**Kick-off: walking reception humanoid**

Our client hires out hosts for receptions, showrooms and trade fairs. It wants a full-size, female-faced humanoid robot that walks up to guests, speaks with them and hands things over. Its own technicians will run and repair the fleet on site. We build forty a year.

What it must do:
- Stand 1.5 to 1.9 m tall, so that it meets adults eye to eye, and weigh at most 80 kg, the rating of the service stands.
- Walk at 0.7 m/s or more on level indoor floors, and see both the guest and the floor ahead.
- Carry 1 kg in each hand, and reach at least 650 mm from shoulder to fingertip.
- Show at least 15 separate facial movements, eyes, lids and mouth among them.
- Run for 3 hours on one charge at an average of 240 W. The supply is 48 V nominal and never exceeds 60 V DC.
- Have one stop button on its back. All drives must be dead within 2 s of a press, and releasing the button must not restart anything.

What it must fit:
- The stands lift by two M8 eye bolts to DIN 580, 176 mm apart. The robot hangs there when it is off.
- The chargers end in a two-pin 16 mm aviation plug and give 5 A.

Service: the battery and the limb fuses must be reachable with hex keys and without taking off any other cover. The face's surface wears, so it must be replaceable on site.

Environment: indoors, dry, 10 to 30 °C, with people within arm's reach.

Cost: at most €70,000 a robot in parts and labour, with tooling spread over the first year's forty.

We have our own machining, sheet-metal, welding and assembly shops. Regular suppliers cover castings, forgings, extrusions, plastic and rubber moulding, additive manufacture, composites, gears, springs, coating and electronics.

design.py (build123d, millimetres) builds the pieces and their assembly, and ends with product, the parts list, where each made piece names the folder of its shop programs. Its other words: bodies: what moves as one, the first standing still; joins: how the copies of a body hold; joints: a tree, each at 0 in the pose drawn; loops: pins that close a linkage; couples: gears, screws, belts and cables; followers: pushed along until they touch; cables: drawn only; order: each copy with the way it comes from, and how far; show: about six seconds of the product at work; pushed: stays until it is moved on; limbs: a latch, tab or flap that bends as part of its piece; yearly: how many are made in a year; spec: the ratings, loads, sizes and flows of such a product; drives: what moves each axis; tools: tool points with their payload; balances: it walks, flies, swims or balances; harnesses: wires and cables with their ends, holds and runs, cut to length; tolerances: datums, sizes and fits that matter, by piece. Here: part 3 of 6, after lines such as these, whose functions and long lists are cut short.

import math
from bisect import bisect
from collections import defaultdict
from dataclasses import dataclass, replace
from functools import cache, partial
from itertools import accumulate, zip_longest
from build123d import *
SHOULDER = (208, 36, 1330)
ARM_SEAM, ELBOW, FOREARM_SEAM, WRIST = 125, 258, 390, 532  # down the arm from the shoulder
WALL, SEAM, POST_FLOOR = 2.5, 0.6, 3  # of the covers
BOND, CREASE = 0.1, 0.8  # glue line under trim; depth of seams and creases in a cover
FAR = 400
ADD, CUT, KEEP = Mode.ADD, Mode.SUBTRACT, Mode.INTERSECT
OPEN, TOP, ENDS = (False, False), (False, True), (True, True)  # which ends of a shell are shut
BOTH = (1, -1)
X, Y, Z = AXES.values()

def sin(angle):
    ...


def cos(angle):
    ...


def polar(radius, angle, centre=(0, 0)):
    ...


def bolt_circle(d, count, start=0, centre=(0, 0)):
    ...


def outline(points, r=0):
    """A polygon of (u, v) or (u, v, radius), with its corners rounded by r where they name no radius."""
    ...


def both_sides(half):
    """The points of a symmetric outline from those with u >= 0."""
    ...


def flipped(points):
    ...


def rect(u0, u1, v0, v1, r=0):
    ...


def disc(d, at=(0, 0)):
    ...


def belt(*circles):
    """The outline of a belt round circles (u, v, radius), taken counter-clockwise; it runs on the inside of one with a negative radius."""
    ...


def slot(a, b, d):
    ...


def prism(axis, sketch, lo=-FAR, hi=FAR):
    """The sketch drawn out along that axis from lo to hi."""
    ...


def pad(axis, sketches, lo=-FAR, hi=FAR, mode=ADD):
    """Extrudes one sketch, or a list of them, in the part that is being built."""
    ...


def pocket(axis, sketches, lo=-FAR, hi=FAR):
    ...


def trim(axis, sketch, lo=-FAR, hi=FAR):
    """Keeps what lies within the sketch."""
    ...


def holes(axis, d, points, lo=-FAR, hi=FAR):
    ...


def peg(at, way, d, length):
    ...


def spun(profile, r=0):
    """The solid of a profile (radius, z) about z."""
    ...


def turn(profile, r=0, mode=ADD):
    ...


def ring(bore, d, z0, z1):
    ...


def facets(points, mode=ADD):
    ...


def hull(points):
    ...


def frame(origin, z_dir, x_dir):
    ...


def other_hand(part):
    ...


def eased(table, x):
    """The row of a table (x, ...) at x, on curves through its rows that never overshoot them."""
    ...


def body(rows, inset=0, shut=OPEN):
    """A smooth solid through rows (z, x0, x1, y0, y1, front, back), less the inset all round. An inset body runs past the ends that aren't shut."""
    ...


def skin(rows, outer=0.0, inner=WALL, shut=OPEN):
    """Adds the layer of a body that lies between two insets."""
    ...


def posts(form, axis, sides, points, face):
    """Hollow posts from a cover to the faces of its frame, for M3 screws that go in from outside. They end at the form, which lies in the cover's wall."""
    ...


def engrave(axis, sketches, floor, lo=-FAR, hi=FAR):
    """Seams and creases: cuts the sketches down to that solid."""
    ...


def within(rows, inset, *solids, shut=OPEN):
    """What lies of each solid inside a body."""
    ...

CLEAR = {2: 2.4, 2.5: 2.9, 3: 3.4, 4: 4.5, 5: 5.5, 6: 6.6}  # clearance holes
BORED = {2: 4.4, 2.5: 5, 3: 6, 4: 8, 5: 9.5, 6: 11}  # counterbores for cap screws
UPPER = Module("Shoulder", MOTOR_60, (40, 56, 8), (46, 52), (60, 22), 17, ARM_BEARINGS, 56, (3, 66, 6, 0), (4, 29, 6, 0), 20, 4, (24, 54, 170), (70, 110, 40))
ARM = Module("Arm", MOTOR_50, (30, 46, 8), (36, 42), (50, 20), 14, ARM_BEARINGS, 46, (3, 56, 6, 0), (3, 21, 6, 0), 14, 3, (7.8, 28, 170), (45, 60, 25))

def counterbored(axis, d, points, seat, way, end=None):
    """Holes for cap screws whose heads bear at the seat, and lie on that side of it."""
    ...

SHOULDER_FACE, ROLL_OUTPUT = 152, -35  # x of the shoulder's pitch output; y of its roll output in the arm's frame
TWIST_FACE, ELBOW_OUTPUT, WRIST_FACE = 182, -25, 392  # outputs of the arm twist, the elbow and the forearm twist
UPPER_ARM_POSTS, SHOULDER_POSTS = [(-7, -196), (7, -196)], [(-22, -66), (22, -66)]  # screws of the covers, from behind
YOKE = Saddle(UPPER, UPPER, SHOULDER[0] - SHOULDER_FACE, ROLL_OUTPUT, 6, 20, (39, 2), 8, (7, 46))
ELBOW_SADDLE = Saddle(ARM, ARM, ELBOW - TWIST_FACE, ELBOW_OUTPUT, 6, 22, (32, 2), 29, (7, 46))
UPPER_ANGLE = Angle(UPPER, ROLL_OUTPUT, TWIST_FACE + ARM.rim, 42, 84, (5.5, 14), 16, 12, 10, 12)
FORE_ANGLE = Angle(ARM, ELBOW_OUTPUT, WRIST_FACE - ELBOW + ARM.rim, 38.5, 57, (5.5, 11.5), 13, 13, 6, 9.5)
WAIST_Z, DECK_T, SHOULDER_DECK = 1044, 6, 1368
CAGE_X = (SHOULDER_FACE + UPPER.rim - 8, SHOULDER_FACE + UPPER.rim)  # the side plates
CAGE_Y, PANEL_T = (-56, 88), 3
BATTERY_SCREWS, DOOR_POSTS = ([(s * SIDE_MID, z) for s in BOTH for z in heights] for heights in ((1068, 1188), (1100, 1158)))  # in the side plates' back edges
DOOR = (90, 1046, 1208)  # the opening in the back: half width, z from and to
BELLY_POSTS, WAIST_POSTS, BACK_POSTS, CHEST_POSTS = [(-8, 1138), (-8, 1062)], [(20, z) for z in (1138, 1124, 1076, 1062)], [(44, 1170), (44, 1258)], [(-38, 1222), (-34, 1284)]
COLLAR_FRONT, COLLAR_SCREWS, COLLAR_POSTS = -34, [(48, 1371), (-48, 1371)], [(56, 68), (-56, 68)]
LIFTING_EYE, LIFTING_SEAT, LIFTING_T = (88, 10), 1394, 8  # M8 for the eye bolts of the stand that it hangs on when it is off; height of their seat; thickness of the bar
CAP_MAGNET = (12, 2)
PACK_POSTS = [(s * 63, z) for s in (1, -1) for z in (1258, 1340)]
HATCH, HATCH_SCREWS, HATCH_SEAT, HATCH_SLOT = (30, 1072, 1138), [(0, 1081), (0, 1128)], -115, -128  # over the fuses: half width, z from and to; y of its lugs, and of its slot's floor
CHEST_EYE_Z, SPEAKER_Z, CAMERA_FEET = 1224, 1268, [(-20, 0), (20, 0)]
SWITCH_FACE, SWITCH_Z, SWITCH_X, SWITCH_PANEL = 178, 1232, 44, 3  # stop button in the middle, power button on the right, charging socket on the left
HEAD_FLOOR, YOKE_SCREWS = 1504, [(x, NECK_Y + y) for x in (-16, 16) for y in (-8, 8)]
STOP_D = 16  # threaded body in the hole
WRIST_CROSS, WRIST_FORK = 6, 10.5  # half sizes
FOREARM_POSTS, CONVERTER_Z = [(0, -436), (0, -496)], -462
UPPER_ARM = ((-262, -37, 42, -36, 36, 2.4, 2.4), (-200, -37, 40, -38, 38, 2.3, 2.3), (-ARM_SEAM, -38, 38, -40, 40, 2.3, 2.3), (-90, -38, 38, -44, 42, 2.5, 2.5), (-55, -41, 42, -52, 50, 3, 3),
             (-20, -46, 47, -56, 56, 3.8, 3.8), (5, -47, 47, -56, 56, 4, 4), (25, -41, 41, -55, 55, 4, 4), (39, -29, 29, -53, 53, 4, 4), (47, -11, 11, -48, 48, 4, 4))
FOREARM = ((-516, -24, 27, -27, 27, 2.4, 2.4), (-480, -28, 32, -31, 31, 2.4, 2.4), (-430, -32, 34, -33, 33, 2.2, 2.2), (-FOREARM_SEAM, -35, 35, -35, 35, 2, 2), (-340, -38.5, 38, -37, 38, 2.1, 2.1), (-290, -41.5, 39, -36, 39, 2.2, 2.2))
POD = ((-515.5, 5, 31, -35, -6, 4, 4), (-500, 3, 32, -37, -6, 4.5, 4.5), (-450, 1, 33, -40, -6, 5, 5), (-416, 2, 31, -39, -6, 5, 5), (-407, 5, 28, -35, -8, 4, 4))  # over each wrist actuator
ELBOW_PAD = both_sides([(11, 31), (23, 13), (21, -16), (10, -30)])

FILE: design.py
def make_shoulder_cover(side):
    """The back half is screwed to the bracket, and the front half to the back one."""
    form = body(UPPER_ARM, 1, TOP)
    with BuildPart() as cover:
        skin(UPPER_ARM, shut=TOP)
        trim("Z", rect(-80, 80, *sorted((0, side * 80))), SEAM / 2 - ARM_SEAM, 60)
        pocket("X", rect(-26, 26, 14, 80, 10))
        pocket("X", rect(-26, 26, -42, 40, 14), -60, 0)
        pocket("X", rect(-42, 26, -32, 38, 8), -60, -26)
        if side > 0:
            posts(form, "Y", (1,), UPPER_ANGLE.cover_screws, ROLL_OUTPUT - UPPER_ANGLE.inner)
            posts(form, "Y", (1,), SHOULDER_POSTS, 0)
        else:
            add([prism("Y", disc(8, p), -80, 0) & form for p in SHOULDER_POSTS])
            holes("Y", 2.3, SHOULDER_POSTS, -12, 0)
    return cover.part


def make_yoke_fairing():
    """Round the shoulder's centre. It is bonded on the yoke's neck, and ends where the cover's notch comes to with the arm raised."""
    half = YOKE.boss[0] / 2 - 0.5
    with BuildPart() as fairing:
        pad("Y", outline([(-YOKE.neck, YOKE.half), (-YOKE.neck, 52, 5), (-38, 50, 10), (-27, 30), (-27, YOKE.half)]), -half, half)
        trim("X", outline(both_sides([(half, 0), (half, 52, 16)])))
        holes("Y", UPPER.motor.d + 1, [(0, 0)])
    return fairing.part


def make_upper_arm_cover():
    with BuildPart() as cover:
        skin(UPPER_ARM, shut=TOP)
        trim("Y", outline([(-60, -ARM_SEAM - SEAM / 2), (60, -ARM_SEAM - SEAM / 2), (60, -224), (26, -224), (16, -204), (-60, -204)]))
        pocket("X", outline([(-60, -186), (-26, -186, 12), (-10, -240), (-60, -240)]))
        posts(body(UPPER_ARM, 1, TOP), "Y", (1,), UPPER_ARM_POSTS, ELBOW_SADDLE.half)
    return cover.part


def make_elbow_pad():
    """A hollow shield over the module's cap, bonded to the tongue of the upper arm's cover."""
    shape_ = lambda k: outline([(y * k, 10 - ELBOW + z * k) for y, z in ELBOW_PAD], 8 * k)
    with BuildPart() as shield:
        pad("X", shape_(1), 38, 54)
        chamfer(shield.faces().sort_by(Axis.X)[-1].edges(), 4.5)
        fillet([edge for level in shield.edges().filter_by(Plane.YZ).group_by(Axis.X)[-2:] for edge in level], 2.5)
        pocket("X", shape_(0.7), 37, 50)
        pocket("X", [disc(ARM.motor.d + 4, (0, -ELBOW)), rect(-30, 30, -ELBOW, 29 - ELBOW)], 0, 46)
        seat = outline(both_sides([(0, -230), (12, -230), (12, -225), (40, -225), (40, -200), (0, -200)]))  # the ledge under the tongue is left out over the drum
        add(body(UPPER_ARM, -BOND, TOP) & prism("X", seat, 0, FAR), mode=CUT)
    return shield.part


def make_forearm_cover():
    with BuildPart() as cover:
        skin(FOREARM, 0, 2)
        trim("Z", disc(200), SEAM / 2 - FOREARM_SEAM, -294)
        pocket("X", outline([(-60, -352), (-20, -352, 16), (-6, -285), (-60, -285)]))
        posts(body(FOREARM, 1), "X", (-1,), [(y, z - ELBOW) for y, z in FORE_ANGLE.cover_screws], FORE_ANGLE.leg - ELBOW_OUTPUT)
    return cover.part


def make_wrist_cover():
    """The front half."""
    with BuildPart() as cover:
        add([body(FOREARM), body(POD)])
        add([body(FOREARM, 2), body(POD, 2, TOP)], mode=CUT)
        trim("Z", rect(-60, 60, -60, -SEAM / 2), -515, -SEAM / 2 - FOREARM_SEAM)
        posts(body(FOREARM, 1), "Y", (-1,), FOREARM_POSTS, WRIST_CROSS)
        pocket("Y", rect(8, 17, -428, -419), -60, -32)
    return cover.part


# ---------------------------------------------------------------- trunk covers
TRUNK = ((884, -62, 62, -70, 80, 2.2, 2.6), (930, -112, 112, -86, 100, 2.2, 2.7), (980, -134, 134, -97, 112, 2.2, 2.7), (1040, -136, 136, -103, 116, 2.2, 2.7), (1100, -137, 137, -110, 120, 2.3, 2.7),
         (1160, -144, 144, -118, 126, 2.5, 2.7), (1220, -149, 149, -120, 132, 2.6, 2.8), (1290, -151, 151, -108, 134, 2.6, 2.9), (1340, -149, 149, -80, 129, 2.6, 2.9), (1378, -138, 138, -50, 116, 2.6, 2.7))
COLLAR = ((1255, -161, 161, -146, 140, 2.9, 3), (1305, -160, 160, -126, 140, 2.7, 3), (1335, -158, 158, -106, 137, 2.6, 3), (1362, -152, 152, -80, 128, 2.6, 2.8), (1388, -126, 126, -54, 106, 2.5, 2.6), (1406, -84, 84, -36, 84, 2.3, 2.3), (1432, -45, 45, -21, 68, 2.1, 2.1))
CHEST_CORE = (0, 20, 1250)
CHEST = ((26, -112, 1322), (40, -139, 1266), (82, -130, 1258), (137, -92, 1243), (134, -89, 1172), (66, -127, 1166), (44, -140, 1210), (106, -94, 1298), (120, -62, 1340), (60, -85, 1345),
         (153, -44, 1262), (154, 16, 1262), (149, 16, 1166), (146, -45, 1166), (149, -24, 1345), (149, 16, 1345))
KEEL = ((20, -119, 1316), (38, -108, 1316), (27, -148, 1269), (44, -136, 1264), (26, -150, 1238), (30, -150, 1208), (50, -138, 1208), (28, -146, 1176), (50, -130, 1176), (40, -100, 1176))
CHEST_EDGE = both_sides([(0, 1180), (24, 1180), (44, 1160), (134, 1168), (170, 1168), (170, 1360), (0, 1360)])
GOLD_BAND = both_sides([(0, 1209), (44, 1209), (70, 1180), (128, 1182), (130, 1243), (105, 1289), (94, 1295), (94, 1303), (106, 1306), (117, 1336), (128, 1336), (115, 1299), (139.5, 1246), (139.5, 1168), (44, 1160), (24, 1183), (0, 1183)])
BAND_LAND = [(-71, 1160), (-89, 1246), (-90, 1257), (-84, 1270), (0, 1270), (0, 1160)]  # the uprights end in a land of 1 on the breastplate's flanks
COLLAR_EDGE = both_sides([(0, 1329), (30, 1329, 6), (38, 1309, 4), (56, 1309, 4), (74, 1328, 40), (112, 1342, 14), (130, 1326, 10), (146, 1262, 5), (175, 1258), (175, 1440), (0, 1440)])
COLLAR_RECESS = both_sides([(0, 1349), (50, 1351, 14), (84, 1368, 5), (58, 1387, 12), (0, 1387)])
COLLAR_RIM = both_sides([(0, 1341), (56, 1343, 20), (100, 1366, 2), (66, 1394, 10), (0, 1394)])
# Upright lands of 1 or more, where the collar's wall would run out thin round the neck and along its lower rim
COLLAR_NECK = both_sides([(0, -34), (34, -34), (58, -23, 30), (66, 5, 40), (54, 34, 60), (28, 52), (0, 52)])
COLLAR_HEM = both_sides([(0, -18), (148, -18), (137, -7, 10), (139, 30, 200), (132, 76, 60), (98, 106, 80), (44, 117, 300), (0, 117)])
BELLY_EDGE = both_sides([(0, 886), (44, 886), (104, 945), (104, 1012), (170, 1030), (170, 1200), (0, 1200)])
BELLY_HOUSING = (((12, -143, 1142), (20, -143, 1122), (13, -136, 1066), (24, -105, 1156), (48, -100, 1122), (42, -96, 1076), (22, -98, 1056)),
                 ((12, -126, 1070), (15, -116, 996), (30, -95, 1070), (32, -88, 990)),
                 ((26, -117, 998), (30, -123, 984), (30, -114, 958), (34, -90, 1002), (48, -80, 960), (34, -80, 957)))
BELT_VIEW, INSERT_VIEW = 45, 30  # their outlines are drawn as seen from so far round the trunk, so that their edges stand nearly square to it
BELT = [(-27, 1160), (-1, 1146), (29, 1160, 10), (54, 1163, 6), (63, 1183, 8), (130, 1183), (130, 1152), (58, 1152, 14), (38, 1122, 25), (1, 1112, 30), (-28, 1119)]
RIB_PLATE = [(80, 1160), (96, 1150), (116, 1161), (116, 1163), (80, 1162)]
INSERT = [(-3, 935), (0, 1036), (33, 1070, 20), (34, 1111), (65, 1116), (86, 1100), (54, 1059, 200), (22, 1003, 200)]
HIP_GUARD = ((932, -112, 112, -52, 60, 2.8, 2.8), (948, -142, 142, -68, 76, 2.8, 2.8), (972, -160, 160, -78, 86, 2.8, 2.8), (1000, -165, 165, -82, 92, 2.8, 2.6), (1020, -163, 163, -74, 92, 2.8, 2.5),
             (1036, -156, 156, -48, 86, 2.8, 2.5), (1046, -143, 143, -20, 76, 2.8, 2.5), (1051, -124, 124, 0, 60, 2.8, 2.5))  # the swell over both hip roll modules
HIP_BAND, HIP_BARB = [(-80, 1010), (6, 1037), (6, 1011), (-80, 979)], [(100, 1012), (112, 1012), (126, 984), (138, 964), (100, 938)]  # raised along its top, and where the groin strip runs out on it
HIP_OPENING, GUARD_FOOT, GUARD_FLANGE = [(-44, 925), (-22, 944, 40), (-4, 976, 60), (2, 1010), (30, 1014, 30), (70, 998), (120, 998), (120, 925)], 102.3, 1028
GUARD_END = [(74, 990), (70, 1028, 20), (52, 1050), (120, 1050), (120, 990)]  # the rear guard ends in a land of 1 or more on the waist cover
BACKPACK = ((1085, -68, 68, 90, 150, 5, 5), (1150, -77, 77, 90, 174, 5, 5), (1330, -78, 78, 100, 178, 5, 5), (1372, -74, 74, 122, 177, 5, 5), (1408, -66, 66, 134, 168, 5, 5))
SHOULDER_PATCH = [(66, -10), (91, -19), (112, 27), (69, 34)]
FLANK_Y = 4
GLASS = (18, 1, -152.5)  # before the chest camera: diameter, thickness, y of its front
FLOOR_EYE = frame((0, -92, 913.5), (0, -cos(35), -sin(35)), (0, -sin(35), cos(35)))  # face of the depth camera in the buckle, which looks down at the floor ahead of the feet
DEPTH_CAMERA = (60, 24, 16)
FLOOR_CAMERA = FLOOR_EYE * frame((0, DEPTH_CAMERA[2] / 2, -DEPTH_CAMERA[1] / 2), -Y, X)  # its base


def chest(points, proud=0.0):
    """The corners of the breastplate on both sides, set out by so much."""
    grown = 1 + proud / 150
    return [tuple(c + (v - c) * grown for c, v in zip(CHEST_CORE, (s * x, y, z))) for x, y, z in points for s in (1, -1)]


def make_breastplate():
    with BuildPart() as plate:
        facets(chest(CHEST))
        facets(chest(KEEL))
        facets([(x, y + 9 * (y > 0), CHEST_CORE[2] + (z - CHEST_CORE[2]) * (1.1 if z < 1175 else 1)) for x, y, z in chest(CHEST, -3)], CUT)
        pocket("Z", outline(both_sides([(0, -88), (34, -88), (58, -81), (116, -55), (145, -22), (145, 30), (0, 30)])), 1334, 1360)
        facets(chest(KEEL, -3), CUT)
        trim("Y", outline(CHEST_EDGE))
        pocket("X", [outline([(-84, 1150), (-84, 1172), (20, 1218), (20, 1150)]), disc(104, SHOULDER[1:])])
        holes("Y", 18, [(0, CHEST_EYE_Z)], -FAR, 0)
        engrave("Y", [slot((way * 84, 1260), (way * 100.5, 1286), 4) for way in BOTH], hull(chest(CHEST, -CREASE)), -FAR, -70)
        posts(hull(chest(CHEST, -1)), "X", BOTH, CHEST_POSTS, CAGE_X[1])
    return plate.part


def make_chest_trim():
    with BuildPart() as strip:
        facets(chest(CHEST, 3.5))
        facets(chest(KEEL, 3.5))
        band = prism("Y", outline(GOLD_BAND), -FAR, -56).cut(prism("X", outline(BAND_LAND)))
        band = band.fuse(*(prism("X", outline([(-92, 1170), (-92, 1184), (14, 1230), (14, 1216)]), *span) for span in ((128, 170), (-170, -128))))
        add(band, mode=KEEP)
        facets(chest(CHEST), CUT)
        facets([(x, y, z + lift) for x, y, z in chest(CHEST) if z < 1175 for lift in (0.5, -20)], CUT)
        facets(chest(KEEL), CUT)
        trim("Z", disc(2 * FAR), 1166, 1340)
        add(body(TRUNK, -0.3), mode=CUT)
    return strip.part


def make_chest_window():
    """A black bezel, with the seat of the glass that the camera looks through."""
    with BuildPart() as window:
        facets(chest(KEEL, 2.5))
        facets(chest(KEEL), CUT)
        trim("Y", outline(both_sides([(0, 1210), (43, 1210), (41, 1220), (25, 1240), (0, 1240)]), 3), -FAR, -130)
        holes("Y", GLASS[0] - 2, [(0, CHEST_EYE_Z)])
        holes("Y", GLASS[0] + 2 * BOND, [(0, CHEST_EYE_Z)], -FAR, GLASS[2] + GLASS[1])
    return window.part


def make_disc(d, thickness):
    with BuildPart() as part:
        pad("Z", disc(d), 0, thickness)
    return part.part


def make_collar():
    form = body(COLLAR, 2)
    with BuildPart() as collar:
        skin(COLLAR, 0, 4)
        trim("Y", outline(COLLAR_EDGE))
        trim("X", outline([(-160, 1250), (-38, 1250), (-16, 1376, 20), (60, 1378, 30), (160, 1372), (160, 1445), (70, 1434), (-30, 1402), (-160, 1402)]))
        for way in BOTH:  # the points that reach down the flanks
            pocket("X", outline([(-100, 1334), (-72, 1332), (-63, 1302, 60), (-50, 1266), (-38, 1258), (-38, 1240), (-100, 1240)]), *sorted((way * 127, way * FAR)))
        engrave("Z", [slot((way * u, v), (way * x, y), 1.6) for way in BOTH for u, v, x, y in ((115, 34, 121, 84), (72, 44, 110, 40), (78, 64, 108, 66))], body(COLLAR, CREASE), 1376, 1430)
        add((prism("Y", outline(COLLAR_RIM), -130, -26) & body(COLLAR, -WALL)).cut(form), clean=False)
        add([hull(chest(CHEST, 0.3)), hull(chest(KEEL, 0.3))], mode=CUT)
        add(prism("Y", outline(both_sides([(0, 1344), (52, 1346, 14), (92, 1368, 5), (61, 1392, 14), (0, 1392)])), -110, -46) & body(COLLAR, 1))
        pocket("Y", outline(COLLAR_RECESS), -FAR, -50)
        pocket("Y", slot((-22, 1361), (22, 1361), 17), -FAR, -40)
        holes("Y", 15, COLLAR_SCREWS, -FAR, -48)
        pad("Y", [disc(9.6, p) for p in COLLAR_SCREWS], -47, COLLAR_FRONT)
        counterbored("Y", 3, COLLAR_SCREWS, COLLAR_FRONT - POST_FLOOR, -1, 0)
        pocket("Y", rect(-32, 32, 1391, 1420, 9), -FAR, 0)  # dished under the chin
        pocket("Z", (outline(COLLAR_NECK) + rect(-27, 27, -46, 0)).face(), 1386, 1440)
        pocket("Z", (rect(-170, 170, COLLAR_HEM[0][1] + 1, 170) - outline(COLLAR_HEM)).face(), 1360, 1384)
        posts(form, "Z", (1,), COLLAR_POSTS, SHOULDER_DECK + DECK_T)
        pocket("Z", [outline(patch, 3) for patch in (SHOULDER_PATCH, flipped(SHOULDER_PATCH))], 1376, 1440)
    return collar.part


def make_shoulder_cap():
    """It hides the lifting eye's seat, on which its magnet holds it."""
    middle = [sum(v) / len(v) for v in zip(*SHOULDER_PATCH)]
    with BuildPart() as cap:
        skin(COLLAR)
        trim("Z", outline([tuple(m + (v - m) * 0.97 for m, v in zip(middle, p)) for p in SHOULDER_PATCH], 2.5), 1376, 1440)
        add(within(COLLAR, 1, peg((*LIFTING_EYE, LIFTING_SEAT), Z, CAP_MAGNET[0] + 4, 30)))
        holes("Z", CAP_MAGNET[0] + 2 * BOND, [LIFTING_EYE], LIFTING_SEAT, LIFTING_SEAT + CAP_MAGNET[1])
    return cap.part


def belly_housing(k):
    return hull([(s * x, y, z) for s in BOTH for x, y, z in BELLY_HOUSING[k]])


def make_belly_cover():
    half, low, high = HATCH
    with BuildPart() as cover:
        add(body(TRUNK), clean=False)
        trim("Y", outline(BELLY_EDGE), -FAR, FLANK_Y - SEAM)
        add([belly_housing(1), belly_housing(2), *(prism("Y", outline(p), -FAR, -40) & body(TRUNK, -2) for p in (RIB_PLATE, flipped(RIB_PLATE)))], clean=False)
        engrave("X", [rect(-19, -17, 1046, 1148)], body(TRUNK, CREASE))
        add(body(TRUNK, WALL), mode=CUT, clean=False)
        pocket("Y", [rect(-half, half, low, high, 9), rect(-16, 16, 870, 954, 3)], -FAR, 0)  # for the fuses, and for the buckle's camera
        pad("Y", [slot(p, (0, edge), 9) for p, edge in zip(HATCH_SCREWS, (low + 1, high - 1))], HATCH_SEAT, HATCH_SEAT + 9)
        holes("Y", 4, HATCH_SCREWS, HATCH_SEAT, HATCH_SEAT + 7.5)
        pocket("Y", rect(-6, 6, 1004, 1056), -FAR, -113)
        pocket("Y", rect(-25, 25, 968, 977), -FAR, 0)
        posts(body(TRUNK, 1), "X", BOTH, BELLY_POSTS, CAGE_X[1])
    return cover.part

def make_fuse_hatch():
    """The upper housing on the belly. Its two screws lie in its slot"""
    with BuildPart() as hatch:
        add(belly_housing(0))
        add(body(TRUNK, -2 * BOND), mode=CUT)
        pocket("Y", rect(-40, 40, 1040, BELLY_HOUSING[1][0][2] + 0.4), -126.5, 0)
        pocket("Y", rect(-6, 6, HATCH[1] - 5, HATCH[2] + 5, 2), HATCH_SEAT, 0)
        pocket("Y", outline(both_sides([(0, 1076), (6, 1076), (10, 1120), (5, 1134), (0, 1134)])), -FAR, HATCH_SLOT)
        counterbored("Y", 3, HATCH_SCREWS, HATCH_SEAT - POST_FLOOR, -1)
    return hatch.part


def overlay(sketch, proud, view=0):
    """Trim that is glued on the belly cover. Its outline is seen from the front, or from so many degrees to the left of it."""
    with BuildPart() as piece:
        add(body(TRUNK, -proud), clean=False)
        add((Rot(0, 0, view) * prism("Y", sketch, -FAR, 0)) & prism("Z", rect(-FAR, FAR, -FAR, FLANK_Y - SEAM), 0, SHOULDER_DECK), mode=KEEP)
        add(body(TRUNK, -BOND), mode=CUT, clean=False)
    return piece.part


def make_belt_strip():
    return overlay(outline(BELT), 4, BELT_VIEW)


def make_belly_insert():
    return overlay(outline(INSERT, 2.5), 2.8, INSERT_VIEW)


def make_bib():
    return overlay(outline(both_sides([(0, 1160), (26, 1158), (40, 1136), (64, 1116), (70, 1162), (44, 1158), (22, 1180), (0, 1180)])), 5)


def make_groin_strip():
    return overlay(outline([(32, 890), (44, 890), (102, 948), (102, 1008), (92, 1008), (52, 930), (32, 930)]), 4)


def make_buckle():
    """A depth camera is screwed to its rib, and looks out through the floor of its slot."""
    length, depth, width = DEPTH_CAMERA
    with BuildPart() as buckle:
        facets([(s * x, y, z) for s in (1, -1) for x, y, z in ((24, -108, 956), (28, -120, 937), (21, -84, 886), (30, -80, 956), (30, -66, 886))])
        add(body(TRUNK, -BOND), mode=CUT)
        add(prism("X", outline([(-118, 930), (-108, 933), (-82, 896), (-92, 890)]), -13, 13), mode=CUT)  # the floor is an even wall before the camera
        add(FLOOR_CAMERA * prism("Z", rect(-length / 2 + 3, length / 2 - 3, -depth / 2, depth / 2 - 4, 3), -3, 0))
        add([FLOOR_CAMERA * prism("Z", rect(-length / 2 - 0.3, length / 2 + 0.3, -depth / 2 - 0.3, depth / 2 + 0.3, 2.5), *span) for span in ((0, width + 0.3), (-6.5, -3))], mode=CUT)
        add([FLOOR_CAMERA * prism("Z", disc(CLEAR[3], p), -4, 1) for p in CAMERA_FEET] + [FLOOR_EYE * prism("Z", rect(-22, 22, -7, 7, 3), -1, 12)], mode=CUT)
        add(FLOOR_CAMERA * prism("Z", disc(BORED[3], CAMERA_FEET[1]), -30, -3), mode=CUT)  # the way of the upper screw
    return buckle.part


def make_hip_guard(front):
    """It is parted at the flank's seam: the front is bonded to the belly cover and the back to the waist cover, so that each of these comes off with its own half."""
    side = prism("Z", rect(GUARD_FOOT, FAR, *((-FAR, FLANK_Y - SEAM) if front else (FLANK_Y, FAR))), 900, 1100)
    with BuildPart() as guard:
        add(body(HIP_GUARD) & side, clean=False)
        if front:
            add(within(HIP_GUARD, -3.5, side & prism("X", outline(HIP_BAND), 110, FAR)) + within(HIP_GUARD, -2, side & prism("Y", outline(HIP_BARB))), clean=False)
        add(body(HIP_GUARD, WALL), mode=CUT, clean=False)
        add(within(HIP_GUARD, 1, body(TRUNK, -WALL) & side & prism("Z", disc(2 * FAR), GUARD_FLANGE, 1100)), clean=False)
        add(body(TRUNK, -2 * BOND), mode=CUT, clean=False)
        pocket("X", outline(HIP_OPENING))
        if not front:
            pocket("X", outline(GUARD_END))
    return guard.part


def make_waist_cover():
    with BuildPart() as cover:
        skin(TRUNK)
        trim("X", outline([(FLANK_Y, 1030), (60, 1026), (130, 1000), (160, 1000), (160, 1150), (FLANK_Y, 1150)]))
        pocket("Y", rect(-DOOR[0], DOOR[0], *DOOR[1:], 4))
        posts(body(TRUNK, 1), "X", BOTH, WAIST_POSTS, CAGE_X[1])
    return cover.part


def make_back_cover():
    with BuildPart() as cover:
        skin(TRUNK)
        trim("X", outline([(18, 1150 + SEAM), (160, 1150 + SEAM), (160, 1371), (SHOULDER[1], 1371), (18, SHOULDER[2])]))
        pocket("X", disc(84, SHOULDER[1:]))
        pocket("Y", [rect(-69, 69, 1162, 1360, 4), rect(-DOOR[0], DOOR[0], *DOOR[1:], 4)])
        posts(body(TRUNK, 1), "X", BOTH, BACK_POSTS, CAGE_X[1])
    return cover.part


def make_backpack():
    """The computer's air comes in through the slots at the back, and leaves by the grille at the top."""
    ends = [(s * SWITCH_X, SWITCH_Z) for s in BOTH]
    with BuildPart() as pack:
        bezel = prism("Y", (rect(-63, 63, 1383, 1407, 5) - rect(-60, 60, 1386, 1404, 3)).face(), 90, 142)
        add([body(BACKPACK), *within(BACKPACK, -2.5, bezel)], clean=False)
        add(body(BACKPACK, WALL, ENDS), mode=CUT, clean=False)
        add(body(TRUNK, -0.3), mode=CUT)
        trim("Z", disc(2 * FAR), DOOR[2], 1420)
        pocket("Y", [rect(x - 3.7, x + 3.7, 1388, 1402, 1.5) for x in range(-54, 55, 9)], 90, 145)
        pocket("Y", [slot((-44, z), (44, z), 4) for z in range(1272, 1350, 10)], 150, FAR)
        pad("Y", slot(*ends, 32), SWITCH_FACE - 8, SWITCH_FACE)
        pocket("Y", slot(*ends, 27), 150, SWITCH_FACE - SWITCH_PANEL)
        holes("Y", STOP_D + 0.3, [*ends, (0, SWITCH_Z)], 150, FAR)
        posts(body(BACKPACK, 1, ENDS).fuse(prism("Y", rect(-70, 70, 1240, 1350), CAGE_Y[1], 140)), "Y", (1,), PACK_POSTS, CAGE_Y[1] + PANEL_T)
    return pack.part


def make_battery_door():
    """The lower part of the back housing, with the patch of the back round it."""
    half, low, high = DOOR
    with BuildPart() as door:
        add(body(TRUNK) & prism("Y", rect(-half - 5, half + 5, low - 5, high + 5), 60, FAR), clean=False)
        add(body(BACKPACK), clean=False)
        add([body(TRUNK, WALL), body(BACKPACK, WALL, ENDS)], mode=CUT, clean=False)
        trim("Y", rect(SEAM - half, half - SEAM, low + SEAM, high - SEAM, 3.4), 70, FAR)
        pocket("Y", [slot((-44, z), (44, z), 4) for z in range(1140, 1190, 10)], 150, FAR)
        posts(body(TRUNK, 1), "Y", (1,), DOOR_POSTS, CAGE_Y[1])
    return door.part


# ---------------------------------------------------------------- face
FACE = ((1434.5, 8, -79, -60, 2), (1438, 19, -86, -42, 2), (1446, 31, -89, -18, 1.9), (1458, 45, -89, 8, 1.95), (1476, 56, -90, 28, 2.05), (1500, 64, -88, 42, 2.2),
        (1524, 66, -86, 46, 2.3), (1546, 66, -86, 46, 2.3), (1566, 66, -90, 46, 2.3), (1592, 65, -90, 46, 2.3), (1622, 59, -83, 46, 2.3))  # z, half width, front, back, fullness
NOSE = ((1492, 0, 9), (1498, 5, 9), (1503, 16, 9), (1510, 23, 9), (1518, 20, 8.5), (1531, 12, 8), (1545, 6, 8.5), (1564, 0, 11))  # z, height, half width
FEATURES = ((12, 1506, 6, 6.5, 6), (4.5, 1481, 10, 5, 4.8), (0, 1475.5, 17, 1.8, -3), (0, 1469.5, 12, 5.2, 6.4), (0, 1446, 13, 8, 1), (21, 1477, 6, 6, -1.2),
            (22, 1547, 14, 11, -4.5), (38, 1516, 19, 19, 3.5), (36, 1566, 20, 7, 1))  # nostrils, lips, chin, eye sockets, cheeks and brows: x, z, half width, half height, rise
EYE, EYE_D, IRIS_D = (33, -61.5, 1546), 26, 12
MOUTH_Z, SKIN_T, SKULL_T = 1475.5, 2.8, 2.2
ANCHOR, PATCH = (9, 0.8, 0.4), (12, 0.15)  # a button that is bonded into a pocket of the skin at each cord: diameter, thickness, depth; and a patch over each magnet
FACE_EDGE = [(-130, 1420), (-68, 1420), (-67, 1435), (-53, 1446, 30), (-39, 1460, 40), (-26, 1490, 60), (-26, 1616), (-130, 1622)]
BROW = [(15, 1557), (15, 1560), (26, 1565, 40), (42, 1567, 30), (54, 1563), (54, 1562), (42, 1563.5, 30), (26, 1561, 40)]
SKIN_MAGNET, SKULL_MAGNET, JAW_GAP = (8, 1), (8, 2), 0.4  # each pair holds about 5 N through its patch; the magnets draw the soft chin across the gap
SKULL_MAGNETS, JAW_MAGNETS = both_sides([(0, 1556), (18, 1605), (47, 1598), (55, 1514), (23, 1516)]), both_sides([(0, 1450), (13, 1461)])


def face_rise(x, z, inset):
    """How far the features stand out there; only the broad ones show beneath the skin."""
    _, nose, nose_width = eased(NOSE, z)
    bumps = [(rise, ((x - s * u) / w) ** 2 + ((z - v) / h) ** 2) for u, v, w, h, rise in FEATURES for s in (BOTH if u else (1,)) if not inset or w > 13 and h > 10]
    if not inset:
        bumps.append((nose, (x / nose_width) ** 2))
    elif inset == SKIN_T:
        bumps.append((13, (x / 6.5) ** 2 + ((z - 1516) / 12) ** 2))  # the hollow of the nose
    return sum(rise * math.exp(-d) for rise, d in bumps)


def face_row(z, inset):
    return eased(FACE, z - inset * max(1460 - z, 0) / (1460 - FACE[0][0] - inset))


def face_section(z, inset):
    _, half, front, back, n = face_row(z, inset)
    points = []
    for k in range(-22, 23):
        angle = 180 * (0.22 * k / 22.5 + 0.78 * (k / 22.5) ** 3)
        radius = (abs(cos(angle)) ** n + abs(sin(angle)) ** n) ** (-1 / n)
        x, y = (half - inset) * radius * sin(angle), (front + back - (back - front - 2 * inset) * radius * cos(angle)) / 2
        points.append((x, y - face_rise(x, z, inset) * (abs(angle) < 80), z))
    return Wire([Edge.make_spline(points, periodic=True, parameters=list(range(46)))])


@cache
def face_body(inset=0):
    """The face with its features, or the smooth form that lies so far beneath."""
    low, high, count = FACE[0][0] + inset, FACE[-1][0] + inset / 4, 24 if inset else 60
    return Solid.make_loft([face_section(low + (high - low) * (k / (count - 1)) ** 1.25, inset) for k in range(count)])


def face_front(x, z, inset):
    """The y of the smooth form that lies so far beneath the face."""
    _, half, front, back, n = face_row(z, inset)
    return (front + back - (back - front - 2 * inset) * (1 - abs(x / (half - inset)) ** n) ** (1 / n)) / 2 - face_rise(x, z, inset)


def face_openings():
    x, _, z = EYE
    almond = [(x - 11.5, z - 2), (x - 4, z + 6, 12), (x + 7, z + 6.5, 12), (x + 15, z + 1), (x + 6, z - 5.5, 14), (x - 4, z - 5, 14)]
    return [outline(almond), outline(flipped(almond)), outline(both_sides([(0, MOUTH_Z - 1), (17, MOUTH_Z - 0.4), (17, MOUTH_Z + 0.6), (0, MOUTH_Z + 1)]))]


def eye_sockets(radius):
    return [Solid.make_sphere(radius).translate((s * EYE[0], *EYE[1:])) for s in BOTH]


def skin_places(points):
    """On the skin's inside, with z pointing out of the face."""
    at = lambda x, z: Vector(x, face_front(x, z, SKIN_T), z)
    return [Plane(at(x, z), z_dir=(at(x + 3, z) - at(x - 3, z)).cross(at(x, z + 3) - at(x, z - 3))).offset(ANCHOR[2]).location for x, z in points]


def cord_grips():
    return [(s * x, z - PULL) for deck in PULLS for _, x, z in deck for s in BOTH]


def anchor_pockets():
    (d, top), patch = SKIN_MAGNET, (PATCH[0] + BOND) / 2
    stepped = spun([(0, top), (d / 2, top), (d / 2, 0), (patch, 0), (patch, -2.5), (0, -2.5)])
    return [place * peg((0, 0, ANCHOR[1]), -Z, ANCHOR[0] + BOND, 3) for place in skin_places(cord_grips())] + [place * stepped for place in skin_places(SKULL_MAGNETS + JAW_MAGNETS)]


def make_skin_anchor():
    """Silicone sheet with a ply of glass cloth, which silicone adhesive bonds to the skin. A cord is knotted through its two holes."""
    with BuildPart() as anchor:
        pad("Z", disc(ANCHOR[0]), 0, ANCHOR[1])
        holes("Z", 1, bolt_circle(3, 2))
    return anchor.part


def make_magnet_patch():
    """Glass cloth, coated with silicone. Its rim is bonded to the skin, and shuts a magnet into its pocket."""
    with BuildPart() as patch:
        pad("Z", disc(PATCH[0]), 0, PATCH[1])
    return patch.part


def make_face_skin():
    """Silicone of Shore 00-30, which takes 0.2 N m to open the jaw. Magnets hold it on the skull, and its lower lip and chin on the jaw."""
    with BuildPart() as mask:
        add(face_body(), clean=False)
        add(face_body(SKIN_T), mode=CUT, clean=False)
        trim("X", outline(FACE_EDGE))
        pocket("Y", face_openings(), -FAR, -55)
        add(eye_sockets(EYE_D / 2 + 1.6), mode=CUT)
        add(anchor_pockets(), mode=CUT, clean=False)
    return mask.part


def brow_form():
    return prism("Y", outline(BROW), -FAR, -40) & face_body().translate((0.6, -1.2, 0))


def make_eyebrow():
    with BuildPart() as brow:
        add(brow_form())
        add(face_body(), mode=CUT, clean=False)
    return brow.part


# ---------------------------------------------------------------- helmet
HELMET = ((1498, -73, 73, -90, 90, 2.6, 3.2), (1528, -74, 74, -94, 98, 2.6, 3), (1568, -75, 75, -96, 108, 2.6, 3), (1602, -76, 76, -95, 124, 2.5, 3.3), (1632, -73, 73, -88, 128, 2.4, 3.4),
          (1656, -65, 65, -72, 127, 2.4, 3.4), (1670, -51, 51, -50, 114, 2.4, 2.8), (1678, -24, 24, -12, 80, 2.2, 2.2))
CREST = [(-50, 1655), (-47, 1670), (0, 1688, 120), (40, 1692, 200), (93, 1685, 1), (86, 1670), (60, 1655)], both_sides([(34, 1650), (31, 1680, 3), (22, 1692, 12)])  # from the side and from the front
SHIELD_EDGE = both_sides([(0, 1621), (4.5, 1621), (12.5, 1602), (29, 1621), (34, 1650), (60, 1650), (60, 1580), (0, 1580)])
CROWN_NOTCH = [(34, -120), (100, -120), (100, 47), (57, 47), (50, 8), (50, -4), (34, -16)]
VISOR = [(-130, 1480), (-44, 1480), (-48, 1586, 6), (-66, 1604, 6), (-84, 1619, 4), (-130, 1619)]
BROW_POD = ((35, -88, 1617), (62, -75, 1608), (64, -75, 1639), (35, -86, 1644), (37, -22, 1676), (52, -26, 1676), (60, -8, 1664), (35, -20, 1650), (66, -30, 1630), (56, -66, 1608))
POD_FRAME, ARCH_BLOCK = [(-79, 1638), (-23, 1671), (-27, 1679), (-83, 1645)], [(67, 1580), (79, 1588), (71, 1601), (59, 1593)]  # round the pod's slot; at the back end of the arch over the ear
TEMPLE = ((63, -66, 1626), (63, -8, 1662), (68, 8, 1660), (76, 2, 1632), (69, -52, 1606), (58, -60, 1606), (56, 6, 1650), (68, 2, 1620))
FIN = ((62, 9, 1679), (54, 12, 1664), (74, 4, 1650), (81, -8, 1626), (82, -8, 1604), (84, 40, 1604), (79, 42, 1640), (70, 32, 1664), (62, 0, 1604), (62, 44, 1604), (62, 44, 1640))
EAR, EAR_FACE = (22, 1541), 90
HELMET_SCREWS, HELMET_SEAT, HELMET_GRIP = [polar(35, angle, EAR) for angle in (215, 325)], 62, 80.5
GUARD_TAB = 4  # the cheek guard hangs on the front screw, between skull and helmet
STUDS = {"Brow stud": ((48.5, -81, 1627), (0.4, -0.91, 0.04)), "Temple stud": ((80.5, 2, 1626), (0.98, -0.1, 0.16))}  # gold: where each sits, and the way it faces


def stud_place(name, s=1):
    at, facing = (Vector(s * x, y, z) for x, y, z in STUDS[name])
    return frame(at, facing, Z.cross(facing))


def stud_outline(name, play=0):
    if name == "Brow stud":
        return rect(-10.5 - play, 10.5 + play, -10.5 - play, 10.5 + play, 2)
    return outline(both_sides([(4 + play, -11 - play), (9 + play, 0), (4 + play, 11 + play)]), 3)


def make_helmet():
    """The black shell, with its brow pods, fins and arches."""
    with BuildPart() as shell:
        add(body(HELMET), clean=False)
        add([hull([(s * x, y, z) for x, y, z in points]) for s in BOTH for points in (BROW_POD, TEMPLE, FIN)], clean=False)
        for s in BOTH:
            engrave("X", [slot((-44, 1613), (-8, 1638), 2)], hull([(s * (x - CREASE), y, z) for x, y, z in TEMPLE]), *sorted((s * 66, s * 78)))
            engrave("X", [slot((-42, 1594), (-14, 1610), 2)], body(HELMET, CREASE, TOP), *sorted((s * 60, s * 80)))
            pad("X", outline(POD_FRAME, 1.5), *sorted((s * 39, s * 55)))
            pad("X", outline(ARCH_BLOCK, 2), *sorted((s * 66, s * 88.5)))
        arch = spun([(56, 56), (70, 56), (69, 80, 3), (65, 88, 3), (56, 88)])
        add([(frame((0, *EAR), X * s, Y) * arch) & prism("X", outline([(-50, 1574), (-24, 1570), (60, 1578), (84, 1596), (84, 1630), (-50, 1630)])) for s in BOTH], clean=False)
        add([prism("X", disc(98, EAR), *sorted((s * 67, s * 76))) for s in BOTH], clean=False)
        add(body(HELMET, WALL, TOP), mode=CUT, clean=False)
        pocket("X", outline(VISOR))
        for s in BOTH:
            pocket("X", outline([(-75, 1644), (-32, 1669), (-38, 1682), (-81, 1656)]), *sorted((s * 42.5, s * 51.5)))
            for p, seat in zip(HELMET_SCREWS, (HELMET_SEAT + GUARD_TAB, HELMET_SEAT)):
                pad("X", disc(9, p), *sorted((s * (seat + 0.1), s * 74)))
        holes("X", 3.4, HELMET_SCREWS)
        add([stud_place(name, s) * prism("Z", stud_outline(name, 0.2), -1, 9) for name in STUDS for s in BOTH], mode=CUT)
    return shell.part


def make_stud(name):
    with BuildPart() as stud:
        pad("Z", stud_outline(name), -1, 4)
        chamfer(stud.faces().sort_by(Axis.Z)[-1].edges(), 1.5)
    return stud.part


def make_crown():
    """The red shield, crest and band."""
    up = Vector(0, -0.8, 0.6)
    with BuildPart() as crown:
        add(body(HELMET, -2.2, TOP), clean=False)
        trim("X", outline([(-110, 1590), (-70, 1590), (-40, 1650), (50, 1650), (48, 1614), (88, 1614), (96, 1700), (-110, 1700)]))
        pocket("Z", [outline(side) for side in (CROWN_NOTCH, flipped(CROWN_NOTCH))], 1500, 1700)
        pocket("Y", outline(SHIELD_EDGE), -FAR, -40)
        crest = prism("X", outline(CREST[0])) & prism("Y", outline(CREST[1]))
        add([crest, peg((0, -70, 1645), up, 32, 14)], clean=False)
        engrave("Z", [slot((way * 12, -14), (way * 16, 86), 1.6) for way in BOTH], crest.translate(-Z * CREASE), 1681, 1700)
        engrave("Z", [rect(-33, 33, -57.5, -56)], body(HELMET, CREASE - 2.2, TOP), 1655, 1700)
        engrave("Y", [disc(7, (0, 1628)), *(slot((way * 13, 1611), (way * 26, 1626), 1.6) for way in BOTH)], body(HELMET, CREASE - 2.2, TOP), -FAR, -70)
        add(body(HELMET, -BOND, TOP), mode=CUT, clean=False)
        add(Plane((0, -80.2, 1652.6), z_dir=up) * spun(ring(20, 24, 0, 9)), mode=CUT)
        pocket("Z", rect(-5, 5, -24, 30, 4), 1682, 1700)
    return crown.part


def make_brow_shield():
    with BuildPart() as shield:
        facets([(s * x, y, z) for s in BOTH for x, y, z in ((6, -91.4, 1623), (14, -93, 1603), (9, -93.5, 1599), (5.5, -94.5, 1622), (13.5, -96, 1603), (3, -97, 1618), (7, -98, 1601))])
        trim("Y", outline(both_sides([(0, 1598), *((x - BOND, z - BOND) for x, z in SHIELD_EDGE[2:0:-1])])))
        add(body(HELMET, -BOND, TOP) & prism("Z", disc(300), 1618.8, 1630), mode=CUT)
    return shield.part


def make_ear_cup():
    """Round the ear's axis, with its own y up and its x to the back. A hook curls forward from its lower rim."""
    with BuildPart() as cup:
        turn([(20, 76), (49, 76), (48.5, EAR_FACE - 4, 3), (46, EAR_FACE + 2, 1), (39, EAR_FACE + 2, 1), (38.5, 82), (20, 82)])
        add([Rot(0, 0, angle) * prism("Z", rect(34, 52, -4.5, 4.5), EAR_FACE - 2, 110) for angle in (90, 215, 325)], mode=CUT)
        hook = Wire([Edge.make_three_point_arc((-14, -45, 86), (-50, -46, 85), (-66, -30, 82))])
        add(Solid.sweep(Face(Wire.make_circle(2.6, Plane(hook @ 0, z_dir=hook % 0))), hook))
        add([peg((-66, -30, 82), (0.3, 1, -0.1), 6.5, 17), Rot(0, 0, 305) * prism("Z", rect(44, 55, -6, 6, 1.5), 78, EAR_FACE - 2)])
        counterbored("Z", 3, [(y - EAR[0], z - EAR[1]) for y, z in HELMET_SCREWS], HELMET_GRIP, 1)
    return cup.part


def make_ear_disc():
    with BuildPart() as cap:
        turn([(0, 82), (30.5, 82), (30, EAR_FACE + 1, 2), (18, EAR_FACE + 3), (17, EAR_FACE + 1.5), (15.5, EAR_FACE + 1.5), (14.5, EAR_FACE + 3.3), (0, EAR_FACE + 4)])
    return cap.part


def make_cheek_guard():
    with BuildPart() as guard:
        pad("X", outline([(-47, 1472), (-38, 1455), (-16, 1460), (2, 1490), (-6, 1500), (-40, 1500), (-38, 1480)], 2), 40, 80)
        trim("Y", outline([(51, 1452), (57, 1452), (74, 1498), (74, 1502), (67, 1502), (66, 1496)]))
        pocket("Z", disc(300), HELMET[0][0] - BOND, 1510)
        holes("X", 98.4, [EAR])
        pad("X", belt((*HELMET_SCREWS[0], 4.5), (-16, 1490, 7)), HELMET_SEAT + 0.05, HELMET_SEAT + GUARD_TAB + 0.05)
        holes("X", 3.4, HELMET_SCREWS[:1])
    return guard.part


# ---------------------------------------------------------------- inside the head
# A micro servo's shaft is z, its case runs along +y, and its ears lie on z = 0.
MICRO, MICRO_EARS, MICRO_HORN, LEVER = (6, -6, 17, -16), [(0, -8.5), (0, 19.5)], (10.2, 12.2), 20  # half width, ends and bottom of the case; faces and length of the arm
HEAD_DECK = HEAD_FLOOR + 4
RACK_X, RACK_Y, RACK_Z = 28.6, -11.5, (1520, EYE[2])  # the ears of the servos for the lids (above), and for the eyes' pitch and the jaw (below)
LINK_X, LINK_PLAY = RACK_X + 2 - MICRO_HORN[1] - 0.2, 0.2  # the links' outer faces
EYE_SHELF, EYE_TAIL = -8.2, 30  # from the eyes' centres: the yaw servo's ears, and the pitch link's pin
JAW_AT, JAW_X, JAW_LUG = (RACK_Y, 2 * RACK_Z[0] - RACK_Z[1]), (31, 35), (35.3, 41)
LID_ANGLE, JAW_CRANK, JAW_RATIO = 70, (4.6, 130), 3.6  # of the lid's lever, from the back; the jaw's link hangs on its servo's wheel, at this radius and angle
LINK_SHOULDER = (3, 2.3)  # of the screws that the links turn on
EYE_BOSS = 2  # on each eyeball's tail, for its screw
FACE_DECKS, FACE_DECK_T, COMB_Y, WHEEL = (1586, 1618), 4, -26, 13
SET_BACK = (0, 11)  # of each deck's servos and comb: a driver reaches the lower cord screws in front of the upper servos
CORD, SPOOL, CORD_SCREW, SPOOL_TURN = 0.5, (11, 12.8), (0, -4), 52  # root and flanges of a spool, its screw, and the degrees in which it winds 5.2 of cord
CORD_R, CORD_Z = (SPOOL[0] + CORD) / 2, sum(MICRO_HORN) / 2
TUBE, TUBE_SEAT, WIRE_WAY, PULL = 2, 1.5, 1.5, 8  # a cord's tube and the depth of its seats; the cord's hole, and how far below it the skin is gripped
FACE_SERVOS, PILLARS = [(s * (7 + 14 * k), -2) for s in BOTH for k in range(4)], [(0, -19), (-57, 36), (57, 36)]
SERVO_BOARD, SERVO_BOARD_AT, SERVO_BOARD_HOLES = (112, 104), (0, 70, 1566), [(x, z) for x in (-14, 14) for z in (-34, 27)]
TEETH_Y, TEETH_R, TEETH_Z = -52, 30, (MOUTH_Z + 3.5, MOUTH_Z - 3.5)
FACE_SOCKETS = [(x, z - SERVO_BOARD_AT[2]) for z in (1577, 1609) for x, _ in FACE_SERVOS] + [(-40, -42), (-40, -26), (0, -32), (40, -26), (40, -42)]  # behind each servo
FACE_INLET = (0, -45)
SKULL_SCREWS = [(-40, -52), (40, -52)]
PULLS = ((("inner brow", 16, 1575), ("middle brow", 30, 1576), ("outer brow", 44, 1574), ("cheek", 46, 1526)),
         (("upper lip", 7, 1490), ("lip raiser", 19, 1491), ("mouth corner", 30, 1489), ("jowl", 40, 1494)))  # where the cords leave the skull


def make_micro_servo():
    half, front, back, bottom = MICRO
    with BuildPart() as case:
        pad("Z", rect(-half, half, front, back, 1), bottom, 6)
        pad("Z", rect(-half, half, front - 4.8, back + 4.8, 1), 0, 2)
        pad("Z", disc(11), 6, 10)
        holes("Z", 5, [(0, 0)], 4, 10)
        holes("Z", 2.3, MICRO_EARS)
    return case.part


def make_micro_output(wheel):
    """The shaft with its arm along +y, or with a wheel."""
    with BuildPart() as output:
        pad("Z", disc(4.8), 4.1, MICRO_HORN[1])
        pad("Z", disc(WHEEL) if wheel else belt((0, 0, 3.5), (0, LEVER, 2.5)), *MICRO_HORN)
        holes("Z", 1.7, [(0, JAW_CRANK[0] if wheel else LEVER)], *MICRO_HORN)
    return output.part


def make_micro_spool():
    """The shaft with a grooved spool. The cord goes three quarters round it, and up through a notch under the head of its screw."""
    (root, flange), (low, top) = (d / 2 for d in SPOOL), MICRO_HORN
    with BuildPart() as output:
        pad("Z", disc(4.8), 4.1, top)
        turn([(0, low), (flange, low), (flange, low + 0.4), (root, CORD_Z - 0.35), (root, CORD_Z + 0.35), (flange, top - 0.4), (flange, top), (0, top)])
        pocket("Z", rect(-1.5, 1.5, -2 * flange, -root), CORD_Z, top)
        holes("Z", 1.7, [CORD_SCREW], low, top)
    return output.part


def make_face_link(length):
    eyes = [(0, 0), (0, length)]
    with BuildPart() as link:
        pad("Z", slot(*eyes, 5.6), 0, 2)
        holes("Z", LINK_SHOULDER[0] + 0.2, eyes)
    return link.part


def make_eye_bar():
    """Its ends are stepped up, over the bosses of the eyeballs."""
    with BuildPart() as bar:
        pad("Z", slot((-12, 0), (12, 0), 5.6), 0, EYE_BOSS)
        pad("Z", [slot((s * 7, 0), (s * EYE[0], 0), 5.6) for s in BOTH], EYE_BOSS, EYE_BOSS + 2)
        holes("Z", LINK_SHOULDER[0] + 0.2, [(x, 0) for x in (-EYE[0], 0, EYE[0])])
    return bar.part


def make_small_screw(shoulder, length):
    """Thread-forming, 2 mm, with a flat head whose underside lies on z = 0, and a shoulder of that length."""
    neck = [(1, -shoulder), (LINK_SHOULDER[0] / 2, -shoulder), (LINK_SHOULDER[0] / 2, 0)] if shoulder else [(1, 0)]
    with BuildPart() as screw:
        turn([(0, -shoulder - length), (1, -shoulder - length), *neck, (2.2, 0), (2.2, 1.2), (0, 1.2)])
        pocket("Z", outline(bolt_circle(1.5 / cos(30), 6)), 0.3, 1.2)
    return screw.part


def make_skull_base():
    _, eye_y, eye_z = EYE
    with BuildPart() as base:
        pad("Z", outline(both_sides([(0, -70), (30, -66, 10), (48, -52, 10), (56, -26, 6), (HELMET_SEAT, -16, 4), (HELMET_SEAT, 58, 6), (44, 80, 10), (0, 80)])), HEAD_FLOOR, HEAD_DECK)
        pocket("Z", [rect(-22, -12, -42, -16, 2), rect(12, 22, -42, -16, 2), rect(-22, 22, 41, 62, 5), *(rect(*sorted((s * 43, s * 70)), -44, -20, 3) for s in BOTH)], HEAD_FLOOR, HEAD_DECK)
        for s in BOTH:
            span = lambda *xs: sorted(s * x for x in xs)
            pad("X", belt((eye_y, eye_z, 4), (eye_y - 4, HEAD_DECK - 1, 1.5), (eye_y + 12, HEAD_DECK - 1, 1.5)), *span(9.6, 12.6))
            pad("X", [rect(RACK_Y + a, RACK_Y + b, HEAD_FLOOR, RACK_Z[1] + 6) for a, b in ((-12.5, MICRO[1] - 0.2), (MICRO[2] + 0.2, 24))], *span(RACK_X - 5, RACK_X))
            pad("X", slot(JAW_AT, (JAW_AT[0], HEAD_FLOOR - 1), 8), *span(*JAW_LUG))
            pad("X", [slot(p, (p[0], HEAD_DECK + 1), 8) for p in HELMET_SCREWS], *span(HELMET_SEAT - 8, HELMET_SEAT))
            pad("Z", rect(*span(10, 18), SERVO_BOARD_AT[1], SERVO_BOARD_AT[1] + 8, 1.5), HEAD_FLOOR, 1602)
            holes("X", 2.3, HELMET_SCREWS, *span(HELMET_SEAT - 8, HELMET_SEAT))
            holes("X", 1.7, [(RACK_Y + y, z) for _, y in MICRO_EARS for z in RACK_Z], *span(RACK_X - 5, RACK_X))
        pad("Z", [disc(9, p) for p in PILLARS], HEAD_FLOOR, FACE_DECKS[0])
        holes("Z", 4, PILLARS, FACE_DECKS[0] - 7.5, FACE_DECKS[0])
        holes("X", 3 + BOND, [(eye_y, eye_z), JAW_AT])
        holes("Y", 2.3, [(x, SERVO_BOARD_AT[2] + z) for x, z in SERVO_BOARD_HOLES], SERVO_BOARD_AT[1], FAR)
        holes("Z", CLEAR[3], YOKE_SCREWS + SKULL_SCREWS, HEAD_FLOOR, HEAD_DECK)
    return base.part


def gum(z, form):
    """A shelf that takes an arch of teeth."""
    return prism("Z", rect(-22, 22, -100, -70, 2), z, z + 2.5) & form


def magnet_floors(points, gap):
    return [place * Pos(0, 0, -PATCH[1] - gap - SKULL_MAGNET[1]) for place in skin_places(points)]


def magnet_seats(points, form, gap=0):
    """A boss behind each magnet of the skin, with the seat of its mate."""
    d, floors = SKULL_MAGNET[0] + 2 * BOND, magnet_floors(points, gap)
    add([(place * peg((0, 0, -1.5), Z, d + 3.4, 6)) & form for place in floors])
    add([place * peg((0, 0, 0), Z, d, 4) for place in floors], mode=CUT)


def tube_end(x, z):
    """The y at which a wire's tube is seated in the skull."""
    return round(face_front(x, z, SKIN_T + SKULL_T) + 1 + abs(x) / 30, 1)


def make_skull_front():
    form, pulls = face_body(SKIN_T + 1.2), [(s * x, z) for deck in PULLS for _, x, z in deck for s in BOTH]
    with BuildPart() as skull:
        add(face_body(SKIN_T + 0.1), clean=False)
        add(face_body(SKIN_T + SKULL_T), mode=CUT, clean=False)
        trim("X", outline([(-130, MOUTH_Z + 3), (-46, MOUTH_Z + 3), (-30, HEAD_FLOOR), (-30, 1616), (-130, 1616)]))
        pocket("Y", [rect(*sorted((s * 11, s * 70)), EYE[2] - 15.5, EYE[2] + 16, 8) for s in BOTH], -FAR, -44)
        add([prism("Z", slot(p, (1.4 * p[0], 1.4 * p[1]), 8), HEAD_DECK, HEAD_DECK + 8) & form for p in SKULL_SCREWS])
        add(gum(TEETH_Z[0] + 3.5, form))
        magnet_seats(SKULL_MAGNETS, form)
        holes("Z", 2.3, SKULL_SCREWS, HEAD_DECK, HEAD_DECK + 8)
        add([prism("Y", disc(5.5, p), -FAR, tube_end(*p) + TUBE_SEAT) & form for p in pulls])
        add([prism("Y", disc(TUBE + 0.3, p), tube_end(*p), tube_end(*p) + 8) for p in pulls], mode=CUT)
        add([prism("Y", slot((x, z), (x, z - PULL), WIRE_WAY), -FAR, tube_end(x, z) + 0.1) for x, z in pulls], mode=CUT)
    return skull.part


def make_jaw():
    y, z = JAW_AT
    with BuildPart() as jaw:
        add(face_body(SKIN_T + JAW_GAP), clean=False)
        add(face_body(SKIN_T + SKULL_T + JAW_GAP), mode=CUT, clean=False)
        trim("X", outline([(-130, 1420), (-78, 1420), (-48, MOUTH_Z - 3), (-130, MOUTH_Z - 3)]))
        add([prism("X", outline([(y + 4, z + 4, 4), (y - LEVER - 5, z + 4, 4), (-52, MOUTH_Z - 3), (-80, MOUTH_Z - 3), (-80, MOUTH_Z - 11), (-48, MOUTH_Z - 11, 6), (y - LEVER + 2, z - 6, 4), (y + 4, z - 4, 4)]), *sorted(s * x for x in JAW_X))
             & face_body(SKIN_T + 1.2) for s in BOTH])
        add(gum(TEETH_Z[1] - 6, face_body(SKIN_T + 1.2)))
        magnet_seats(JAW_MAGNETS, face_body(SKIN_T + 1.2), JAW_GAP)
        pad("X", disc(7, (y - LEVER, z)), -JAW_X[1], -LINK_X - LINK_PLAY)
        holes("X", 1.7, [(y - LEVER, z)], -JAW_X[0], 0)
        holes("X", 3.3, [JAW_AT])
    return jaw.part


def make_teeth():
    """One arch, for the upper and the lower jaw, round the middle of its arc."""
    with BuildPart() as teeth:
        turn(ring(2 * TEETH_R - 7, 2 * TEETH_R, -3.4, 3.4), 1)
        trim("Z", outline([(0, 0), polar(60, 232), (0, -60), polar(60, 308)]))
        add([Rot(0, 0, angle) * prism("Z", rect(-0.3, 0.3, -40, 0.6 - TEETH_R)) for angle in range(-28, 29, 14)], mode=CUT)
    return teeth.part


def make_eye_cradle():
    """Round the line through the eyes' centres. Its arms reach into the eyeballs from behind."""
    with BuildPart() as cradle:
        pad("Z", rect(-9.3, 9.3, -12, 26, 2), EYE_SHELF - 4, EYE_SHELF)
        pad("X", [belt((0, 0, 3.5), (-4, EYE_SHELF - 2, 2), (24, EYE_SHELF - 2, 2), (25, -1, 1))], -9.3, 9.3)
        pad("Z", [rect(-EYE[0] - 3, EYE[0] + 3, 22, 26.4, 2), *(slot((s * EYE[0], 0), (s * EYE[0], 25), 6) for s in BOTH)], -2.5, 1.8)
        pad("X", slot((25, -0.5), (EYE_TAIL, 0), 4.4), 11, LINK_X - 2 - LINK_PLAY)
        pocket("Z", rect(-MICRO[0] - 0.3, MICRO[0] + 0.3, -14, 22.6), EYE_SHELF, 9)
        pocket("Z", [rect(-10, 10, 3.5, 23), *(rect(s * EYE[0] - 10, s * EYE[0] + 10, 14, 28) for s in BOTH)], 1.2, 9)
        pocket("Z", rect(-MICRO[0] - 0.2, MICRO[0] + 0.2, MICRO[1] - 0.2, MICRO[2] + 0.2))
        holes("Z", 1.7, MICRO_EARS)
        holes("Z", 2 + BOND, [(s * EYE[0], 0) for s in BOTH])
        holes("X", 3.3, [(0, 0)], -10, 10)
        holes("X", 1.7, [(EYE_TAIL, 0)])
    return cradle.part


def make_eyeball():
    """It looks along -y, and is turned by its tail."""
    with BuildPart() as ball:
        Sphere(EYE_D / 2)
        pad("Z", slot((0, 6), (0, LEVER), 5), 2, EYE_SHELF + MICRO_HORN[1])
        pad("Z", disc(5, (0, LEVER)), 3, EYE_SHELF + MICRO_HORN[1] + EYE_BOSS)
        pocket("Z", outline([(0, -6, 3.4), (20, 14), (-20, 14)]), -2.7, 2)
        holes("Y", IRIS_D + 0.2, [(0, 0)], -FAR, -10)
        holes("Z", 2.2, [(0, 0)])
        holes("Z", 1.7, [(0, LEVER)])
    return ball.part


def make_eye_lens():
    with BuildPart() as lens:
        Sphere(EYE_D / 2)
        trim("Y", disc(IRIS_D), -FAR, -10)
    return lens.part


def make_eyelid():
    """Round its eye's centre; its hub lies toward the nose."""
    hub, tip = (12.9 - EYE[0], LINK_X - 2 - LINK_PLAY - EYE[0]), polar(LEVER, LID_ANGLE)
    with BuildPart() as lid:
        Sphere(EYE_D / 2 + 1.3)
        trim("X", outline([(0, 0), polar(30, 165), polar(30, 130), polar(30, 100)]), -FAR, 12)
        pad("X", disc(6.4), hub[0], -EYE_D / 2)
        Sphere(EYE_D / 2 + 0.3, mode=CUT)
        pad("X", belt((0, 0, 3.5), (*tip, 2.5)), *hub)
        holes("X", 3.3, [(0, 0)], hub[0], hub[1] + 1)
        holes("X", 1.7, [tip])
    return lid.part


def make_face_deck(back):
    """Eight servos hang in it; the comb in front seats the tubes of their cords. Where these are set back, it has holes over the cord screws of the deck below."""
    servos, comb = [(x, y + back) for x, y in FACE_SERVOS], COMB_Y + back
    wires = [(x + math.copysign(CORD_R, x), FACE_DECK_T + CORD_Z) for x, _ in servos]
    with BuildPart() as deck:
        pad("Z", outline(both_sides([(59, COMB_Y), (59, 26), (61.5, 30), (61.5, 41)]), 3), 0, FACE_DECK_T)
        pad("Z", rect(-59, 59, comb, comb + 3, 1), 0, FACE_DECK_T + MICRO_HORN[1] + 3)
        pocket("Z", [rect(x - MICRO[0] - 0.2, x + MICRO[0] + 0.2, y + MICRO[1] - 0.2, y + MICRO[2] + 0.2) for x, y in servos])
        holes("Z", 1.7, [(x, y + v) for x, y in servos for _, v in MICRO_EARS])
        holes("Z", CLEAR[3], PILLARS)
        holes("Y", WIRE_WAY, wires)
        holes("Y", TUBE + 0.3, wires, -FAR, comb + TUBE_SEAT)
        if back:
            holes("Z", 5, [(x, y + CORD_SCREW[1]) for x, y in FACE_SERVOS])
    return deck.part


# ---------------------------------------------------------------- the list of pieces, and how they go together
PIECES, MAKERS, PLACES, BODIES = {}, {}, defaultdict(list), {"trunk": []}
JOINS, JOINTS, COUPLES, LOOPS, DRIVES, ORDER, TOOLS, CABLES, HARNESSES, CHIN = ([] for _ in range(10))
MODULES, UNITS = {}, {}  # what the wiring plugs into: its copies and its place
RED, BLACK, GOLD, ANODISED = "#7d2027 paint", "#1d1e20 paint", "#dcb46e paint", "#222326 anodised aluminium"
SCREW_LENGTHS = (4, 5, 6, 8, 10, 12, 14, 16, 18, 20, 22, 25, 30, 35, 40, 45, 50)
LOCKED = " with thread lock"  # every machine screw: the robot shakes as it walks
SIDES = {1: "Left", -1: "Right"}
GRIPPED, NECK_GRIPPED = {14: 6.8, 8: 3.1}, {"Left": 4.4, "Right": 3.8}  # the cables of leg and arm, by the hole that their grips sit in, and those of the neck


def made(name, maker, material, finish, **more):
    MAKERS[name] = maker
    PIECES[name] = {"folder": name.lower().replace(" ", "_"), "material": material, "finish": finish, **more}
    return name


def milled(name, maker):
    return made(name, maker, "aluminium 7075-T6", ANODISED)


def turned(name, maker):
    return made(name, maker, "aluminium 6061-T6", ANODISED)


def printed(name, maker, finish):
    return made(name, maker, "PA12", finish)


def bought(name, maker, what, material=None, finish=None, grams=None, **more):
    MAKERS[name] = maker
    PIECES[name] = {"bought": what, **{k: v for k, v in (("material", material), ("finish", finish), ("grams", grams)) if v}, **more}
    return name


def handed(s, kind, name, maker, *more):
    """The left piece as it is drawn, or its mirror image."""
    return kind(f"{SIDES[s]} {name}", partial(shape, f"Left {name}", True) if s < 0 else maker, *more)


@cache
def shape(name, mirrored=False):
    return other_hand(shape(name)) if mirrored else MAKERS[name]()


def copies(name):
    return [shape(name).moved(place) for place in PLACES[name]]


def put(name, place, on):
    PLACES[name].append(place)
    copy = f"{name}-{len(PLACES[name])}"
    BODIES.setdefault(on, []).append(copy)
    return copy

def sided(s, place, flip="x"):
    """A place on the left side as it is on that side, for a piece that is mirrored or symmetric in its own x (or y)."""
    if s > 0:
        return place
    plane = Plane(place)
    origin, x_dir, z_dir = (Vector(-v.X, v.Y, v.Z) for v in (plane.origin, plane.x_dir, plane.z_dir))
    return frame(origin, z_dir, -x_dir if flip == "x" else x_dir)


def point(place, *at):
    return (place * Pos(*at)).position


def way(place, *direction):
    return point(place, *direction) - place.position


def listed(vector):
    return [round(v, 4) + 0.0 for v in vector]
